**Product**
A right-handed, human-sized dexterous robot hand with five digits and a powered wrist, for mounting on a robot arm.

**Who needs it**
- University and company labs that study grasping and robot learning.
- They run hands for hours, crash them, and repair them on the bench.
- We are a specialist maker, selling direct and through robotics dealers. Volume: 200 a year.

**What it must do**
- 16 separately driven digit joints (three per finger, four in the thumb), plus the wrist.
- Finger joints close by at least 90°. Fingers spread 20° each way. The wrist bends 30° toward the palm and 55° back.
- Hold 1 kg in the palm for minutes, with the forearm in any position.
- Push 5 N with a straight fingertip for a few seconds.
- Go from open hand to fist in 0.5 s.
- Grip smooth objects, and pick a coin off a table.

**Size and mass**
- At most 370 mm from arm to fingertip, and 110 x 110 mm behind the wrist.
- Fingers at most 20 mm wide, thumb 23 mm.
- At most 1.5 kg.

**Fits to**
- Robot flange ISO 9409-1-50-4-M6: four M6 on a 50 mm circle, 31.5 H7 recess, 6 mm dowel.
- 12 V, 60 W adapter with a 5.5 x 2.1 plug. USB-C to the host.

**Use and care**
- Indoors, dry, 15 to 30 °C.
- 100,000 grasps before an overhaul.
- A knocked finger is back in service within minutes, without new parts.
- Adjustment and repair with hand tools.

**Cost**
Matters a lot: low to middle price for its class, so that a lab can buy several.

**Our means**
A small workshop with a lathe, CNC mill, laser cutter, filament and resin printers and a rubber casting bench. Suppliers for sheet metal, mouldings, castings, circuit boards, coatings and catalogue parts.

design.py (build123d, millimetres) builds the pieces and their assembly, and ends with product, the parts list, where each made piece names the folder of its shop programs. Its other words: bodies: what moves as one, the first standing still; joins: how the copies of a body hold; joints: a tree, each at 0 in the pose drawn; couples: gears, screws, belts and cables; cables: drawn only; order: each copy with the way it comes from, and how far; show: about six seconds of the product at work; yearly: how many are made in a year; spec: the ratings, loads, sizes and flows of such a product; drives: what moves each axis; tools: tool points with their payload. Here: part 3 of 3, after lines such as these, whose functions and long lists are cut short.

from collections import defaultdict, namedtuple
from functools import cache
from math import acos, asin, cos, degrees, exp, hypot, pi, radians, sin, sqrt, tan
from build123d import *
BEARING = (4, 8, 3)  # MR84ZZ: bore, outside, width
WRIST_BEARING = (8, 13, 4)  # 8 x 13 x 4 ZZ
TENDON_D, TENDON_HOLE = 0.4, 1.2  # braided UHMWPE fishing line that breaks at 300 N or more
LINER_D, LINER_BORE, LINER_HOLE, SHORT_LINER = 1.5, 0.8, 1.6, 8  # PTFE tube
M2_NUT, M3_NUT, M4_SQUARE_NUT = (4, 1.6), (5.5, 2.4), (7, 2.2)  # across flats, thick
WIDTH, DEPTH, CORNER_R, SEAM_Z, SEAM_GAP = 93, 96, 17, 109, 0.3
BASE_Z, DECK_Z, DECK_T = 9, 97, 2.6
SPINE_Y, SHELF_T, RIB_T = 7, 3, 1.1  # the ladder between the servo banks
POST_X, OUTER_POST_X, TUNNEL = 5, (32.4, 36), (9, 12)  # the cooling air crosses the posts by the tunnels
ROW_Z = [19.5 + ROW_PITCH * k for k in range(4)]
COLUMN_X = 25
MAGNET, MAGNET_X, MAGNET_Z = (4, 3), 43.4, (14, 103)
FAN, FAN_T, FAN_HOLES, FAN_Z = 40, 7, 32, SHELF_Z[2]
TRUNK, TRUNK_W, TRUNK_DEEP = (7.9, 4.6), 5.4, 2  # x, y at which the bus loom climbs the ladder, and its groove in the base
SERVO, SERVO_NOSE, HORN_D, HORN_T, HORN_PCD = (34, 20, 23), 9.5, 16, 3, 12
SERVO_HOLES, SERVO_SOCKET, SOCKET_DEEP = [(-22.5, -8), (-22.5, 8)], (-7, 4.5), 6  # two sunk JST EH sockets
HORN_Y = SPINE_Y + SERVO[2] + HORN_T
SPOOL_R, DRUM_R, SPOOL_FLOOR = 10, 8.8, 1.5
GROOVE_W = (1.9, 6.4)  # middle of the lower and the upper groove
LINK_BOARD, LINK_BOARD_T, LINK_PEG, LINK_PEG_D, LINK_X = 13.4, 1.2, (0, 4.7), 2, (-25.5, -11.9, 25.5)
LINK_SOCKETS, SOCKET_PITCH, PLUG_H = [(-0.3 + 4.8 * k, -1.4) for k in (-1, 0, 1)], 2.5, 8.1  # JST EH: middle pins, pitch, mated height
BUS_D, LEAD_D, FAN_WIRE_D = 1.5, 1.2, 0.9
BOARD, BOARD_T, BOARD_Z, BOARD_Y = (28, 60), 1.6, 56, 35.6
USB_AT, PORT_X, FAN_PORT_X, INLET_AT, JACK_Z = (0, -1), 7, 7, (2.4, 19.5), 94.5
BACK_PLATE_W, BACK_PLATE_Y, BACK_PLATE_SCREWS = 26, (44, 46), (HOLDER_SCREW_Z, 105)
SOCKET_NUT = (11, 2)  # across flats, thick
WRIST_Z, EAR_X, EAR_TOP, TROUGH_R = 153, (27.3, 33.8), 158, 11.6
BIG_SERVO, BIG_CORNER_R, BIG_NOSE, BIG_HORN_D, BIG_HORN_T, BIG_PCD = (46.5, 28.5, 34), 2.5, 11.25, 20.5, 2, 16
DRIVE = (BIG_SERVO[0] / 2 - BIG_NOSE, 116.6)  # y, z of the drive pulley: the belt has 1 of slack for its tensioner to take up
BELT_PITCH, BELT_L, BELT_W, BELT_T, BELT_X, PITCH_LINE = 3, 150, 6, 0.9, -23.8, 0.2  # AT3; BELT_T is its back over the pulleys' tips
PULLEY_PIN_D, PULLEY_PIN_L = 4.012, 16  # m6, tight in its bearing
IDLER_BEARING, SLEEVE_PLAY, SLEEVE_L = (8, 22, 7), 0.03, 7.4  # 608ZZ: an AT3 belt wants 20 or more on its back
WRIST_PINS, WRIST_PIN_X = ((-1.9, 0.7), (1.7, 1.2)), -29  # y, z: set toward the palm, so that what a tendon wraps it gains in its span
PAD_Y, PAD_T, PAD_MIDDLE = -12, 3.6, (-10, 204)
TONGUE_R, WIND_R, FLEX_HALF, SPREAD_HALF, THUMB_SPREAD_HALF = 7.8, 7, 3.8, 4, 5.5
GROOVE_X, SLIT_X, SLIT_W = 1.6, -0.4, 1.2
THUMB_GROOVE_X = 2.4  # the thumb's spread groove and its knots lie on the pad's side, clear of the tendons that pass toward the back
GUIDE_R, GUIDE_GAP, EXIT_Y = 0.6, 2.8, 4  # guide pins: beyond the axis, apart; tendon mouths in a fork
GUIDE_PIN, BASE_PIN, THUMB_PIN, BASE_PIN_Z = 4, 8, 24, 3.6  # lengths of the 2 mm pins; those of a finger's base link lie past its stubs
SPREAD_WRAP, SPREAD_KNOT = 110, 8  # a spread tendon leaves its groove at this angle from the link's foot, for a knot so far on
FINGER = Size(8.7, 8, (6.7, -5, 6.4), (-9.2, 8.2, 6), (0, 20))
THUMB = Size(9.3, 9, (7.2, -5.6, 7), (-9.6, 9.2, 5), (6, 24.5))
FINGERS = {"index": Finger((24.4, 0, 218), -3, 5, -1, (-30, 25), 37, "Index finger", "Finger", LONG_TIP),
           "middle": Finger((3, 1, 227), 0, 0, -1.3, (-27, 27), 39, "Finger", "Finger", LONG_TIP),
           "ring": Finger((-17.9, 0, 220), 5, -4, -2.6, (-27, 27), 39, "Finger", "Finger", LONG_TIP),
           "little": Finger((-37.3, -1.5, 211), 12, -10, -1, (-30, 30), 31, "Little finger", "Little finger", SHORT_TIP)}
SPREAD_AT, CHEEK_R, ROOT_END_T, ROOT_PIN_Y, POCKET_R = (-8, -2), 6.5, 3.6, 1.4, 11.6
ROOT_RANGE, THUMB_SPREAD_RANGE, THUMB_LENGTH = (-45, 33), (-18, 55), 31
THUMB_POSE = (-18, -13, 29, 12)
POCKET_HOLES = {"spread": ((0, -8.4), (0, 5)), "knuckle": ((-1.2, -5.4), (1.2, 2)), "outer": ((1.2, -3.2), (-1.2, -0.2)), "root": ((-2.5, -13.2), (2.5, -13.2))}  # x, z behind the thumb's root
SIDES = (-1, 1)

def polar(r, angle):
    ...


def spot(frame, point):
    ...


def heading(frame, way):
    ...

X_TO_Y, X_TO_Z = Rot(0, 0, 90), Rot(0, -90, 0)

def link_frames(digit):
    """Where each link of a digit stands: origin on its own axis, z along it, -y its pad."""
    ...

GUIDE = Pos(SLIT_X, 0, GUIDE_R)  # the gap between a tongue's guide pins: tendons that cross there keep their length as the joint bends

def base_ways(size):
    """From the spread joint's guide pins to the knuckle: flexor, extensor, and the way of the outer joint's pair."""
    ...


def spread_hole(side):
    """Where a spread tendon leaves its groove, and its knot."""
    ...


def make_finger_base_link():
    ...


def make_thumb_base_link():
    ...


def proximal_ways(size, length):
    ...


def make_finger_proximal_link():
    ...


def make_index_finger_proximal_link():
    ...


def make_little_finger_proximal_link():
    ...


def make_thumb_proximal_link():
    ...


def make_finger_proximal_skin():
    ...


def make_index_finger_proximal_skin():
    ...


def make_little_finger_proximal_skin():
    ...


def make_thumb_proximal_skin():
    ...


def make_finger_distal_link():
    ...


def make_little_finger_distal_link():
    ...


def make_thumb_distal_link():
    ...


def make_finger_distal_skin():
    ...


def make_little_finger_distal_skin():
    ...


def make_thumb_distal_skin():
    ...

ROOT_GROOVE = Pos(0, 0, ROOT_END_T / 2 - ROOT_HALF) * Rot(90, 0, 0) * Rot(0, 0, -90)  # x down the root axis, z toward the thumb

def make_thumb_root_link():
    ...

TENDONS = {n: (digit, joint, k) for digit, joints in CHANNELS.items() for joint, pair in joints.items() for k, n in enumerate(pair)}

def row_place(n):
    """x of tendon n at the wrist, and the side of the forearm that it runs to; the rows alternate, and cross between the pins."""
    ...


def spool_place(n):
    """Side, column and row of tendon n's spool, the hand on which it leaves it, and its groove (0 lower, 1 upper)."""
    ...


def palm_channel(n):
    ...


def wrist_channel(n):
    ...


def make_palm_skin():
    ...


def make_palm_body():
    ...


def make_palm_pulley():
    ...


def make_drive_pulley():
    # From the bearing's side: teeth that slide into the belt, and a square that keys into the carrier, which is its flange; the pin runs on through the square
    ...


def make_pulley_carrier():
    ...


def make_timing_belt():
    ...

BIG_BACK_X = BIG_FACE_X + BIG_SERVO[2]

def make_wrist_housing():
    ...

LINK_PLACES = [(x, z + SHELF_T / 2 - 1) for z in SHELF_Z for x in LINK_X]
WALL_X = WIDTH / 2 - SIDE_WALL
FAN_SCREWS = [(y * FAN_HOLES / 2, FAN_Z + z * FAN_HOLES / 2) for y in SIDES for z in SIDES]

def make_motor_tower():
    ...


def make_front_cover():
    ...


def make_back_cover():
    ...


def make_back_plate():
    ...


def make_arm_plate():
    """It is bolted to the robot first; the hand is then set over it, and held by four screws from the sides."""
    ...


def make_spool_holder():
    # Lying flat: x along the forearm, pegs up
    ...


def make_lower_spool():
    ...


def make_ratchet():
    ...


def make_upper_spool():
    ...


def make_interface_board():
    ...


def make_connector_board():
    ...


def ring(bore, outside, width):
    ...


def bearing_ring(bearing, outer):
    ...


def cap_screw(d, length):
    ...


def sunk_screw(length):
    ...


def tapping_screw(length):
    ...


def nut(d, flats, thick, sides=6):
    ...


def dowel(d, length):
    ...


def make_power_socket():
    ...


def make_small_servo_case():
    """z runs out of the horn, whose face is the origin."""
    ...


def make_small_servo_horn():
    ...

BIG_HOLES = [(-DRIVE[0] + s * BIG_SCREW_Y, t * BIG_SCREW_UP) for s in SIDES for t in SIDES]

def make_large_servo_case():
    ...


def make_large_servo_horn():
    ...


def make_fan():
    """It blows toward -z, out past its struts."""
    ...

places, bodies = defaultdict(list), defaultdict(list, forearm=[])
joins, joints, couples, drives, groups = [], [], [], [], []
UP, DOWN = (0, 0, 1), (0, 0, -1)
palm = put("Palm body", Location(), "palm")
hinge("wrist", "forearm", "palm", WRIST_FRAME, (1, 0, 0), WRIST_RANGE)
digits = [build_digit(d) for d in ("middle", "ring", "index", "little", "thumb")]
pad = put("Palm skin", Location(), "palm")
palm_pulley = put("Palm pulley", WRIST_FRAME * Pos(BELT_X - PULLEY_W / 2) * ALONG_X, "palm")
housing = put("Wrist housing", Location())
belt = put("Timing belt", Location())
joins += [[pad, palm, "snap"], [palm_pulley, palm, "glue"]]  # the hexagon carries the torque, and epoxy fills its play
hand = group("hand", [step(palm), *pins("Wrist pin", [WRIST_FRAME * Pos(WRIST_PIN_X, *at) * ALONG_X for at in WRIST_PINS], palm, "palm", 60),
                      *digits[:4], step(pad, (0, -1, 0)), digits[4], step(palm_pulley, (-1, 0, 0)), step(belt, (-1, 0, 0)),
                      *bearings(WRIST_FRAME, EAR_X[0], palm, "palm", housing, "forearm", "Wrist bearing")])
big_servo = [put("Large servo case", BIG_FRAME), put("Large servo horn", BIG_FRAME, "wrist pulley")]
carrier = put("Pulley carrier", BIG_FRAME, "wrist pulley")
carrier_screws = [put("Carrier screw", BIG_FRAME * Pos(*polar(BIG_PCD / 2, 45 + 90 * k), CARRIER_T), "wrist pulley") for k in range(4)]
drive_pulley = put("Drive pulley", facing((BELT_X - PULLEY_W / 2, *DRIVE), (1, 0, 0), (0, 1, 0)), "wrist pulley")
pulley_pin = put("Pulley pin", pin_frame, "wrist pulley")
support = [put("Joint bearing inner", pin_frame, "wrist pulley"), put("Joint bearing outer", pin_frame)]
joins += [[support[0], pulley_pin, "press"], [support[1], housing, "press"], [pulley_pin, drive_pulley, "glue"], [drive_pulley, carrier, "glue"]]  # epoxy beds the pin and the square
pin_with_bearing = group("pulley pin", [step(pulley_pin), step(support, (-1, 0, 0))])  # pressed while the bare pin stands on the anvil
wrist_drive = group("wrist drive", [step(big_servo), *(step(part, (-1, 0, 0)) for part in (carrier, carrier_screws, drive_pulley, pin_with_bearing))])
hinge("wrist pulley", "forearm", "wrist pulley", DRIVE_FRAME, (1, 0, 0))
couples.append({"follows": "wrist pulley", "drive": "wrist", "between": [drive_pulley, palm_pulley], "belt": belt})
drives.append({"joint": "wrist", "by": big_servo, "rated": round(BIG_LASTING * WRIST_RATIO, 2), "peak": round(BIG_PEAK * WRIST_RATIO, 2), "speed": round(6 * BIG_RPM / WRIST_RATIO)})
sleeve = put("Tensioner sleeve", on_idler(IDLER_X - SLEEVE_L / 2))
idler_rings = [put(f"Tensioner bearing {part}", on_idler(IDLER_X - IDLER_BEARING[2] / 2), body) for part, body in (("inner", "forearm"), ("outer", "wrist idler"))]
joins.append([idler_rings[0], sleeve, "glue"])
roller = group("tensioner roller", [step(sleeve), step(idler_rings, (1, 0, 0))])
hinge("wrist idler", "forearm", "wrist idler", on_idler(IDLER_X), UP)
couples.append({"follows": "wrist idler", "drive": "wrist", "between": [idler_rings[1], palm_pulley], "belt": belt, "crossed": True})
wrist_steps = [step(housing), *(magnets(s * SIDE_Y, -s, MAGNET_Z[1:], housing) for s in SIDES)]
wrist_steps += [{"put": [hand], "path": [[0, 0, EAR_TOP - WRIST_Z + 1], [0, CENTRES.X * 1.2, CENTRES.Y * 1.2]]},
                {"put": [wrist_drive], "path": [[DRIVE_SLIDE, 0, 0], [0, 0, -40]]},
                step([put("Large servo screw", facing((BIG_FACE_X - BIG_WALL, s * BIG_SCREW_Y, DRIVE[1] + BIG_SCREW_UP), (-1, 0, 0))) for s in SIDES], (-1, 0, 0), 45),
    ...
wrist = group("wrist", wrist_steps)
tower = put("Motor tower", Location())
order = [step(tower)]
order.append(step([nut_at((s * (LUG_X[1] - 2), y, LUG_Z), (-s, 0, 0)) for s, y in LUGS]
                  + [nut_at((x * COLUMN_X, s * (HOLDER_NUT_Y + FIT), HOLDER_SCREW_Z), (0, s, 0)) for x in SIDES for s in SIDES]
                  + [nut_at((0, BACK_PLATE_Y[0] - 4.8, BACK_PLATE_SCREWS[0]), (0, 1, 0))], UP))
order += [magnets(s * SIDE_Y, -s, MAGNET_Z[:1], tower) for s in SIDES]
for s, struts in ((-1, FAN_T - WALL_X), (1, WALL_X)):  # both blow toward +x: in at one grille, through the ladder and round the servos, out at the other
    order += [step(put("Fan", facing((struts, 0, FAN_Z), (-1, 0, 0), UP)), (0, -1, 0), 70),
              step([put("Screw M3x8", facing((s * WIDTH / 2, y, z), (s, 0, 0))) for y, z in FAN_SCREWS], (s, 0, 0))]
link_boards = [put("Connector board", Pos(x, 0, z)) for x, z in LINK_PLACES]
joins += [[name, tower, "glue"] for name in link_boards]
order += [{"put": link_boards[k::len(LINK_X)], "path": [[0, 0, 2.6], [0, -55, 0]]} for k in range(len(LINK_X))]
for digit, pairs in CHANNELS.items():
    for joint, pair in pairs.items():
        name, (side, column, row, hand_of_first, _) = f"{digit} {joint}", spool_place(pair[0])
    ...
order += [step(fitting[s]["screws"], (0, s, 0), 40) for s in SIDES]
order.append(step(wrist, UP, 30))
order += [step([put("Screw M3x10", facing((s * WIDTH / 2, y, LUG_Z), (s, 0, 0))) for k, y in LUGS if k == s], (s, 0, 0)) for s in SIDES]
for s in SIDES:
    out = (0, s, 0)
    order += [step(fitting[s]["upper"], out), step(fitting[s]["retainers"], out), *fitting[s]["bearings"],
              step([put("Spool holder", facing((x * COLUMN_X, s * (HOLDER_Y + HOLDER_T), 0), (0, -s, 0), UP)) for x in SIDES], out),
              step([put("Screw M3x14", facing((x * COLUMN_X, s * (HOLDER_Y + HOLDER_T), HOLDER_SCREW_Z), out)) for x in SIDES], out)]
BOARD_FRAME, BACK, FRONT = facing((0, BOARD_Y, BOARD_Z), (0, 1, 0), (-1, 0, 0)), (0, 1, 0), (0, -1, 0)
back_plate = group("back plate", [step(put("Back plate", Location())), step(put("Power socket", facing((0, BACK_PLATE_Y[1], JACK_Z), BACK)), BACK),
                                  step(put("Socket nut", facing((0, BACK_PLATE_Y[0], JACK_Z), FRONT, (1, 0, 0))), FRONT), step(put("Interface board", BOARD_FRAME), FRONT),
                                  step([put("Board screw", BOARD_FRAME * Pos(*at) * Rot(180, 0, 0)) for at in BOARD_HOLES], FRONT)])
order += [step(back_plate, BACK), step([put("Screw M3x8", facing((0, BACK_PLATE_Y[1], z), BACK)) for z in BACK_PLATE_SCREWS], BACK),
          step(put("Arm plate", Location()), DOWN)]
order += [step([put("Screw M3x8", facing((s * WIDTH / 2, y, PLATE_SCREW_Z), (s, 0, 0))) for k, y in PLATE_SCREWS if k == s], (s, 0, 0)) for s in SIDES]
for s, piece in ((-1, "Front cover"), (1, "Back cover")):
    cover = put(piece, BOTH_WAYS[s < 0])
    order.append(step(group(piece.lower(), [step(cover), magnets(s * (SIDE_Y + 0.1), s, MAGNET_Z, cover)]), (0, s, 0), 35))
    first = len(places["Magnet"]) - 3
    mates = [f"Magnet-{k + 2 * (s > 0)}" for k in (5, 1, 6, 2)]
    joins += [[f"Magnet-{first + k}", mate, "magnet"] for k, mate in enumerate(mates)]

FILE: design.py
# ---------------------------------------------------------------- tendons, liners and wires


def run(d, finish, points):
    """A cable through (body, point) or (body, point, way); without a way it follows the longer of its two spans."""
    at = [Vector(p[1]) for p in points]
    spans = [Vector(), *[(b - a) * (b - a).length for a, b in zip(at, at[1:])], Vector()]
    ways = [Vector(p[2]) if len(p) > 2 else spans[k] + spans[k + 1] for k, p in enumerate(points)]
    return {"d": d, "finish": finish, "through": [[p[0], [round(v, 2) for v in a], [round(v, 3) for v in w.normalized()]] for p, a, w in zip(points, at, ways)]}


def along_line(body, line, count=7):
    return [(body, line @ (k / count), line % (k / count)) for k in range(count + 1)]


def straight(body, frame, start, end):
    return [(body, spot(frame, p), heading(frame, end - start)) for p in (start, end)]


def wound(parent, child, frame, x, side, angles):
    """Round a tongue's groove on one side, at angles from its -z, up to the knot."""
    points = []
    for k, a in enumerate(angles):
        c, s = polar(1, a)
        points.append((child if k else parent, spot(frame, (x, side * (WIND_R + 0.1) * s, -(WIND_R + 0.1) * c)), heading(frame, (0, side * c, s))))
    return points


def wraps(first):
    return [first + (174 - first) * k / 3 for k in range(4)]


def digit_tendon(digit, joint, k):
    """From the palm's mouth to the knot."""
    frames, thumb, side = link_frames(digit), digit == "thumb", SIDES[k]
    base, proximal, distal = (f"{digit} {part}" for part in ("base", "proximal", "distal"))
    size, length = (THUMB, THUMB_LENGTH) if thumb else (FINGER, FINGERS[digit].length)
    if joint == "root":
        return wound("palm", "thumb root", frames["root"] * ROOT_GROOVE, 0, side, wraps(66 - side * 12))
    if thumb:
        points = [("thumb root", spot(frames["root"], (0, ROOT_PIN_Y, POCKET_HOLES[joint][k][1])), heading(frames["root"], (0, -1, 0)))]
        spread = frames["base"] * X_TO_Y
        if joint == "spread":
            return points + wound("thumb root", base, spread, -THUMB_GROOVE_X, side, wraps(26 if k == 0 else 140))
        points += [(base, spot(frames["base"], (0, 0, GUIDE_R)), heading(frames["base"], UP))]
    elif joint == "spread":
        wrap = wound("palm", base, frames["base"] * X_TO_Y, 0, -side, (SPREAD_WRAP - 30, SPREAD_WRAP - 15))
        return wrap + straight(base, frames["base"], *spread_hole(side))
    else:
        points = [(base, spot(frames["base"], (0, side * (1.7 if joint == "knuckle" else 0.3), BASE_PIN_Z - 1)), heading(frames["base"], UP))]
    start, end = base_ways(size)[k if joint == "knuckle" else 2]
    points += straight(base, frames["base"], start + (end - start) * 0.15, end)
    if joint == "knuckle":
        return points + wound(base, proximal, frames["proximal"], GROOVE_X, side, wraps(66 - side * THUMB_POSE[2] * thumb))
    guide = frames["proximal"] * GUIDE
    start, end = proximal_ways(size, length)[k]
    points += [(proximal, guide.position, heading(guide, UP)), *straight(proximal, frames["proximal"], start + (end - start) * 0.1, end)]
    return points + wound(proximal, distal, frames["distal"], 0, side, wraps(66 - side * THUMB_POSE[3] * thumb))


SPOOL_TURNS = 3


def tendon(n):
    (x, side), (_, column, row, hand, groove) = row_place(n), spool_place(n)
    middle, r = Vector(column * COLUMN_X, side * (HORN_Y + GROOVE_W[groove]), ROW_Z[row]), DRUM_R + TENDON_D / 2 + 0.05
    turns = [("{} {} spool".format(*TENDONS[n]), middle + (hand * r * c, side * SIDES[groove] * k / 18, -r * s), (hand * s, 0, c))
             for k in range(4 * SPOOL_TURNS, 0, -1) for c, s in [polar(1, 90 * k)]]
    spool = middle + (hand * r, 0, 0)
    rise = wrist_channel(n) @ 0 - spool
    pin = Vector(x, *WRIST_PINS[side > 0]) + (0, 0, WRIST_Z)
    pivot = [("palm", pin + Vector(0, -side * c, -s) * 1.75, (0, -side * s, c)) for c, s in (polar(1, 40), polar(1, 0))]
    return run(TENDON_D, "white UHMWPE cord", [*turns, ("forearm", spool, rise), ("forearm", spool + rise * 0.9, rise), *along_line("forearm", wrist_channel(n)), *pivot,
                                           *along_line("palm", palm_channel(n)), *digit_tendon(*TENDONS[n])])


def lead(d, count, *points):
    """The cores of one lead, ground first, through (place, way, step from core to core)."""
    return [run(d, f"{colour} plastic", [("forearm", Vector(at) + Vector(across) * (k - (count - 1) / 2), way) for at, way, across in points])
            for k, colour in enumerate(("black", "red", "yellow")[:count])]


def servo_socket(column, side, row, way):
    """The upper of a small servo's two sockets, which lies above the connector boards' plugs."""
    return (column * (COLUMN_X + SERVO_SOCKET[0]), side * (SPINE_Y + SOCKET_DEEP - 1), ROW_Z[row] + SERVO_SOCKET[1]), way, (column * SOCKET_PITCH, 0, 0)


def link_socket(board, socket, row, way, up=PLUG_H - 2):
    (u, v), (x, z) = LINK_SOCKETS[socket], LINK_PLACES[len(LINK_X) * row + board]
    return Vector(x + u, v, z + LINK_BOARD_T + up), way, (0, SOCKET_PITCH, 0)


def board_port(u, v, up):
    return spot(BOARD_FRAME, (u, v, BOARD_T + up))


def bus_wires():
    """One loom, made at the bench: a trunk from port A up the ladder, three plugs spliced to it in each row, and one for the large servo at its end."""
    (x, y), z, flat, edge = TRUNK, BASE_Z - TRUNK_DEEP / 2, (BUS_D + 0.1, 0, 0), (0, LEAD_D + 0.1, 0)
    splices = [((x, y, row - 6), UP, flat) for row in ROW_Z]
    wires = lead(BUS_D, 3, (board_port(-PORT_X, 1 - BOARD[1] / 2, 2.2), DOWN, (3, 0, 0)), ((x, BOARD_Y + BOARD_T + 2.2, z + 6), DOWN, flat), ((x, HORN_Y + 0.4, z), FRONT, flat),
                 ((x, y + 5, z), FRONT, flat), splices[0])
    for length in zip(splices, splices[1:]):
        wires += lead(BUS_D, 3, *length)
    for row, (splice, high) in enumerate(zip(splices, ROW_Z)):
        through = lambda up: [((s * POST_X, 1, high + up), (-1, 0, 0), edge) for s in (0.6, -1)]
        wires += lead(LEAD_D, 3, splice, *through(3), ((LINK_X[1], 1.5, high + 1.6), (-1, 0, 0), edge), ((LINK_X[0] + 8.5, 0.4, high + 2), (-1, -0.2, 0), edge), link_socket(0, 2, row, DOWN))
        wires += lead(LEAD_D, 3, splice, through(1.2)[0], ((1 - POST_X, -1.2, high + 1.8), (-1, 0, 0), edge), link_socket(1, 2, row, DOWN))
        wires += lead(LEAD_D, 3, splice, ((x + 7, 1.4, high + 1.6), (1, -0.4, 0.1), edge), link_socket(2, 0, row, DOWN))
    return wires + lead(LEAD_D, 3, splices[-1], ((x + 5, 1, ROW_Z[-1] + 7.6), (1, -0.3, 0.3), edge), ((BIG_BACK_X - 2, -2, ROW_Z[-1] + 8.8), (1, 0, 0.2), edge),
                        ((BIG_BACK_X + 5, -2, DRIVE[1] - 8), UP, edge), ((BIG_BACK_X - 2, -2, DRIVE[1] - 2), (-1, 0, 0), (0, SOCKET_PITCH, 0)))


def servo_wires():
    """A bought lead from a connector board to each small servo."""
    wires = []
    for row in range(len(ROW_Z)):
        for board, socket, column, side in ((0, 1, -1, 1), (1, 1, -1, -1), (2, 1, 1, 1), (2, 2, 1, -1)):
            wires += lead(LEAD_D, 3, link_socket(board, socket, row, UP), link_socket(board, socket, row, UP, PLUG_H + 0.5),
                          ((column * (COLUMN_X + SERVO_SOCKET[0]), side * (SPINE_Y - 2), ROW_Z[row] + SERVO_SOCKET[1]), (0, side, 0), (column * SOCKET_PITCH, 0, 0)),
                          servo_socket(column, side, row, (0, side, 0)))
    return wires


def supply_wires():
    """From the power socket to the board, and from the board to the fans."""
    apart = (2 * INLET_AT[0], 0, 0)
    wires = lead(BUS_D, 2, ((0, BACK_PLATE_Y[1] - 13.2, JACK_Z), DOWN, apart), ((0, BOARD_Y - 2.9, BOARD_Z + INLET_AT[1] + 4.4), DOWN, apart), (board_port(0, INLET_AT[1], 0), BACK, apart))
    for s in SIDES:
        wires += lead(FAN_WIRE_D, 2, ((s * (WALL_X - 3.5), 6, FAN_Z + FAN / 2), UP, (1, 0, 0)), ((s * 39.5, 27, DECK_Z - 5), (-0.1 * s, 0.5, 1), (1, 0, 0)),
                      ((s * 30, 29.5, DECK_Z + 3), (-s, 0, 0), (0, 0, s)), ((s * (FAN_PORT_X + 1), BOARD_Y - 2, DECK_Z + 1), (-0.4 * s, 0.7, -0.6), (-1, 0, 0)),
                      (board_port(-s * FAN_PORT_X, BOARD[1] / 2 - 1, 2), DOWN, (-1, 0, 0)))  # red on pin 1, which lies toward -x in both sockets
    return wires


# Supply and signals
#   12 V, 5 A from the adapter: power socket -> two 18 AWG wires -> interface board (fuse, reverse-polarity switch, surge diode).
#   3.3 V, 50 mA: the board's regulator, for its controller and line drivers. USB-C carries data only.
#   Servo bus, 12 V, ground and TTL data: port A (Micro-Fit, 8 A) -> 18 AWG trunk -> thirteen 22 AWG drops with JST EH plugs (3 A).
#   Twelve drops plug into the connector boards, and each board feeds one or two small servos (0.9 A each at stall); the last drop is the large servo's (2.3 A at stall, 1.5 A at its current limit).
#   All seventeen at their rated torque take 3.5 A, with the fans. All at stall would take over 16 A, so the controller shares 4.6 A out by the servos' current limits:
#   any five small ones may have their peak torque at once, or the ten that close the hand half of it.
#   Each servo holds its own driver and encoder. The two fans have plugs of their own on the interface board.
#   There are no brakes and no stop button: the hand is stopped by a torque-off command, or by cutting the supply.
cables = [tendon(n) for n in sorted(TENDONS)]
cables += [run(LINER_D, "white plastic", along_line(body, line(n))) for n in sorted(TENDONS) for body, line in (("palm", palm_channel), ("forearm", wrist_channel))]  # PTFE liners
cables += bus_wires() + servo_wires() + supply_wires()


def copies(piece, shape):
    return [at * shape for at in places[piece]]


if __name__ == "__main__":
    assembly = Compound(children=[
        *copies("Motor tower", make_motor_tower()),  # Motor tower
        *copies("Front cover", make_front_cover()),  # Front cover
        *copies("Back cover", make_back_cover()),  # Back cover
        *copies("Back plate", make_back_plate()),  # Back plate
        *copies("Arm plate", make_arm_plate()),  # Arm plate
        *copies("Spool holder", make_spool_holder()),  # Spool holder
        *copies("Lower spool", make_lower_spool()),  # Lower spool
        *copies("Ratchet", make_ratchet()),  # Ratchet
        *copies("Upper spool", make_upper_spool()),  # Upper spool
        *copies("Interface board", make_interface_board()),  # Interface board
        *copies("Connector board", make_connector_board()),  # Connector board
        *copies("Wrist housing", make_wrist_housing()),  # Wrist housing
        *copies("Pulley carrier", make_pulley_carrier()),  # Pulley carrier
        *copies("Drive pulley", make_drive_pulley()),  # Drive pulley
        *copies("Palm pulley", make_palm_pulley()),  # Palm pulley
        *copies("Palm body", make_palm_body()),  # Palm body
        *copies("Palm skin", make_palm_skin()),  # Palm skin
        *copies("Finger base link", make_finger_base_link()),  # Finger base link
        *copies("Finger proximal link", make_finger_proximal_link()),  # Finger proximal link
        *copies("Index finger proximal link", make_index_finger_proximal_link()),  # Index finger proximal link
        *copies("Little finger proximal link", make_little_finger_proximal_link()),  # Little finger proximal link
        *copies("Finger distal link", make_finger_distal_link()),  # Finger distal link
        *copies("Little finger distal link", make_little_finger_distal_link()),  # Little finger distal link
        *copies("Thumb root link", make_thumb_root_link()),  # Thumb root link
        *copies("Thumb base link", make_thumb_base_link()),  # Thumb base link
        *copies("Thumb proximal link", make_thumb_proximal_link()),  # Thumb proximal link
        *copies("Thumb distal link", make_thumb_distal_link()),  # Thumb distal link
        *copies("Finger proximal skin", make_finger_proximal_skin()),  # Finger proximal skin
        *copies("Index finger proximal skin", make_index_finger_proximal_skin()),  # Index finger proximal skin
        *copies("Little finger proximal skin", make_little_finger_proximal_skin()),  # Little finger proximal skin
        *copies("Thumb proximal skin", make_thumb_proximal_skin()),  # Thumb proximal skin
        *copies("Finger distal skin", make_finger_distal_skin()),  # Finger distal skin
        *copies("Little finger distal skin", make_little_finger_distal_skin()),  # Little finger distal skin
        *copies("Thumb distal skin", make_thumb_distal_skin()),  # Thumb distal skin
        *copies("Small servo case", make_small_servo_case()),  # Small servo case
        *copies("Small servo horn", make_small_servo_horn()),  # Small servo horn
        *copies("Large servo case", make_large_servo_case()),  # Large servo case
        *copies("Large servo horn", make_large_servo_horn()),  # Large servo horn
        *copies("Timing belt", make_timing_belt()),  # Timing belt
        *copies("Fan", make_fan()),  # Fan
        *copies("Power socket", make_power_socket()),  # Power socket
        *copies("Joint bearing inner", bearing_ring(BEARING, False)),  # Joint bearing inner
        *copies("Joint bearing outer", bearing_ring(BEARING, True)),  # Joint bearing outer
        *copies("Wrist bearing inner", bearing_ring(WRIST_BEARING, False)),  # Wrist bearing inner
        *copies("Wrist bearing outer", bearing_ring(WRIST_BEARING, True)),  # Wrist bearing outer
        *copies("Short liner", ring(LINER_BORE, LINER_D, SHORT_LINER)),  # Short liner
        *copies("Guide pin", dowel(2, GUIDE_PIN)),  # Guide pin
        *copies("Base pin", dowel(2, BASE_PIN)),  # Base pin
        *copies("Thumb pin", dowel(2, THUMB_PIN)),  # Thumb pin
        *copies("Wrist pin", dowel(3, 50)),  # Wrist pin

        *copies("Pulley pin", dowel(PULLEY_PIN_D, PULLEY_PIN_L)),  # Pulley pin
        *copies("Magnet", dowel(*MAGNET)),  # Magnet
        *copies("Tensioner bearing inner", bearing_ring(IDLER_BEARING, False)),  # Tensioner bearing inner
        *copies("Tensioner bearing outer", bearing_ring(IDLER_BEARING, True)),  # Tensioner bearing outer
        *copies("Tensioner sleeve", ring(4.05, IDLER_BEARING[0] - SLEEVE_PLAY, SLEEVE_L)),  # Tensioner sleeve
        *copies("Tensioner screw", cap_screw(4, 16)),  # Tensioner screw
        *copies("Tensioner washer", ring(4.3, 9, 0.8)),  # Tensioner washer
        *copies("Tensioner nut", nut(4, *M4_SQUARE_NUT, sides=4)),  # Tensioner nut
        *copies("Horn screw", cap_screw(2, 4)),  # Horn screw
        *copies("Retaining screw", cap_screw(2, 5)),  # Retaining screw
        *copies("Carrier screw", cap_screw(2, 8)),  # Carrier screw
        *copies("Large servo screw", cap_screw(2.5, 8)),  # Large servo screw
        *copies("Small servo screw", tapping_screw(28)),  # Small servo screw
        *copies("Board screw", tapping_screw(6.5)),  # Board screw
        *copies("Spool nut", nut(2, *M2_NUT)),  # Spool nut
        *copies("Nut M3", nut(3, *M3_NUT)),  # Nut M3
        *copies("Socket nut", nut(8, *SOCKET_NUT)),  # Socket nut
        *copies("Screw M3x8", sunk_screw(8)),  # Screw M3x8
        *copies("Screw M3x10", sunk_screw(10)),  # Screw M3x10
        *copies("Screw M3x14", sunk_screw(14)),  # Screw M3x14
    ])

BLACK, WHITE = "#17181a plastic", "#f2f2ee plastic"


def made(name, material="PLA", finish=BLACK):
    return {name: {"folder": name.lower().replace(" ", "_"), "material": material, "finish": finish}}


def tapped(d, pitch, holes, depth, z=0):
    return [{"male": False, "d": d, "pitch": pitch, "from": [*at, z], "to": [*at, z + depth]} for at in holes]


SMALL, LARGE = "Dynamixel XC330-T288-T bus servo with encoder, 12 V, 0.92 N m", "Dynamixel XM430-W210-T bus servo with encoder, 12 V, 3.0 N m"
MR84, MR138, ZZ608 = "ball bearing MR84ZZ 4x8x3", "ball bearing 8x13x4 ZZ", "ball bearing 608ZZ 8x22x7"
pieces = {}
for piece in places:
    if piece.endswith("link") or piece in ("Palm body", "Wrist housing", "Motor tower", "Front cover", "Back cover", "Back plate", "Palm pulley", "Drive pulley", "Pulley carrier"):
        pieces |= made(piece)
    elif piece.endswith("skin"):
        pieces |= made(piece, "silicone", "#101012 plastic" if piece == "Palm skin" else WHITE)
pieces |= made("Lower spool", finish="#3a3c40 plastic") | made("Upper spool", finish="#3a3c40 plastic") | made("Ratchet", finish=WHITE)
pieces |= made("Spool holder", "aluminium 6061-T6", "aluminium") | made("Arm plate", "aluminium 6061-T6", "aluminium")
pieces |= made("Interface board", "FR4", "green plastic") | made("Connector board", "FR4", "green plastic")
pieces |= {
    "Small servo case": {"bought": SMALL, "finish": "#2a2b2e plastic", "material": "PA6-GF30", "grams": 21},
    "Small servo horn": {"bought": SMALL, "finish": "black plastic", "material": "PA6-GF30", "grams": 2, "threads": tapped(2, 0.4, [polar(HORN_PCD / 2, 90 * k) for k in range(4)], 0.1 - HORN_T)},
    "Large servo case": {"bought": LARGE, "finish": "#2a2b2e plastic", "material": "PA6-GF30", "grams": 77, "threads": tapped(2.5, 0.45, BIG_HOLES, -6.5, -BIG_HORN_T)},
    "Large servo horn": {"bought": LARGE, "finish": "aluminium", "material": "aluminium 6061-T6", "grams": 5, "threads": tapped(2, 0.4, [polar(BIG_PCD / 2, 45 + 90 * k) for k in range(4)], -3.9)},
    "Joint bearing inner": {"bought": MR84, "finish": "steel", "material": "bearing steel 100Cr6", "grams": 0.2},
    "Joint bearing outer": {"bought": MR84, "finish": "steel", "material": "bearing steel 100Cr6", "grams": 0.4},
    "Wrist bearing inner": {"bought": MR138, "finish": "steel", "material": "bearing steel 100Cr6", "grams": 0.7},
    "Wrist bearing outer": {"bought": MR138, "finish": "steel", "material": "bearing steel 100Cr6", "grams": 1.2},
    "Tensioner bearing inner": {"bought": ZZ608, "finish": "steel", "material": "bearing steel 100Cr6", "grams": 3.5},
    "Tensioner bearing outer": {"bought": ZZ608, "finish": "steel", "material": "bearing steel 100Cr6", "grams": 8.5},
    "Timing belt": {"bought": f"timing belt Synchroflex AT3 GEN III, {BELT_PITCH} mm pitch, {BELT_L} x {BELT_W}, steel cord", "finish": "black rubber", "material": "TPU", "grams": 2},
    "Fan": {"bought": "fan 40x40x7, 12 V 0.8 W", "finish": "black plastic", "material": "PBT-GF30", "grams": 11,
            "threads": tapped(3, 0.5, [(y, z - FAN_Z) for y, z in FAN_SCREWS], FAN_T)},
    "Short liner": {"bought": "PTFE tube 1.5 x 0.8, 8 long", "finish": "white plastic", "material": "PTFE"},
    "Tensioner sleeve": {"bought": f"brass tube 8 x 4, {SLEEVE_L} long", "finish": "brass", "material": "brass C360"},
    "Tensioner nut": {"bought": "DIN562 M4 square nut", "finish": "zinc steel", "material": "mild steel S235", "threads": tapped(4, 0.7, [(0, 0)], M4_SQUARE_NUT[1])},
    "Socket nut": {"bought": "panel nut M8x1", "finish": "zinc steel", "material": "mild steel S235", "threads": tapped(8, 1, [(0, 0)], SOCKET_NUT[1])},
    "Power socket": {"bought": "JACK 5.5x2.1"}, "Magnet": {"bought": "MAGNET 4x3"},
    "Tensioner screw": {"bought": "ISO4762 M4x16"}, "Tensioner washer": {"bought": "ISO7089 M4"},
    "Guide pin": {"bought": f"ISO2338 2x{GUIDE_PIN}"}, "Base pin": {"bought": f"ISO2338 2x{BASE_PIN}"}, "Thumb pin": {"bought": f"ISO2338 2x{THUMB_PIN}"},
    "Wrist pin": {"bought": "hardened dowel pin ISO 8734 3x50", "finish": "steel", "material": "bearing steel 100Cr6"}, "Pulley pin": {"bought": f"ISO2338 4x{PULLEY_PIN_L}"},
    "Horn screw": {"bought": "ISO4762 M2x4"}, "Retaining screw": {"bought": "ISO4762 M2x5"}, "Carrier screw": {"bought": "ISO4762 M2x8"},
    "Large servo screw": {"bought": "ISO4762 M2.5x8"}, "Small servo screw": {"bought": "TAPPING 2.2x28"}, "Board screw": {"bought": "TAPPING 2.2x6.5"},
    "Spool nut": {"bought": "ISO4032 M2"}, "Nut M3": {"bought": "ISO4032 M3"},
    **{f"Screw M3x{length}": {"bought": f"ISO10642 M3x{length}"} for length in (8, 10, 14)},
}


def pose(wrist=0, spread=0, curl=(0, 0), thumb=(0, 0, 0, 0), **others):
    move = {"wrist": wrist, **dict(zip(("thumb root", "thumb spread", "thumb knuckle", "thumb outer"), thumb))}
    for name, fan in (("index", -1), ("middle", -0.1), ("ring", 0.7), ("little", 1.6)):
        move |= {f"{name} spread": fan * spread, **dict(zip((f"{name} knuckle", f"{name} outer"), others.get(name, curl)))}
    return move


product = {
    "name": "ORCA hand, tendon-driven dexterous robot hand",
    "yearly": 200,
    "pieces": pieces, "bodies": bodies, "joins": joins, "joints": joints, "couples": couples, "drives": drives, "cables": cables,
    "order": groups + order,
    "tools": [{"on": pad, "at": [PAD_MIDDLE[0], PAD_Y - PAD_T, PAD_MIDDLE[1]], "payload_kg": 1}],
    "show": [{"move": pose(spread=14, curl=(-8, -5), thumb=(40, 15, -35, -15)), "seconds": 1},
             {"move": pose(wrist=-45, spread=6, curl=(55, 70), thumb=(25, 35, -15, 10)), "seconds": 1.4},
             {"move": pose(wrist=22, spread=8, thumb=(20, 25, -20, 0)), "seconds": 1.4},
             {"move": pose(spread=4, curl=(10, 15), index=(38, 38), thumb=(0, 30, -12, 5)), "seconds": 1.2},
             {"move": pose(), "seconds": 1}],
    "spec": {"size": [WIDTH, DEPTH, 330], "grams": 1300, "volts": 12, "watts": 60, "mates": [["Arm plate-1", "PCD 50"]]},
}
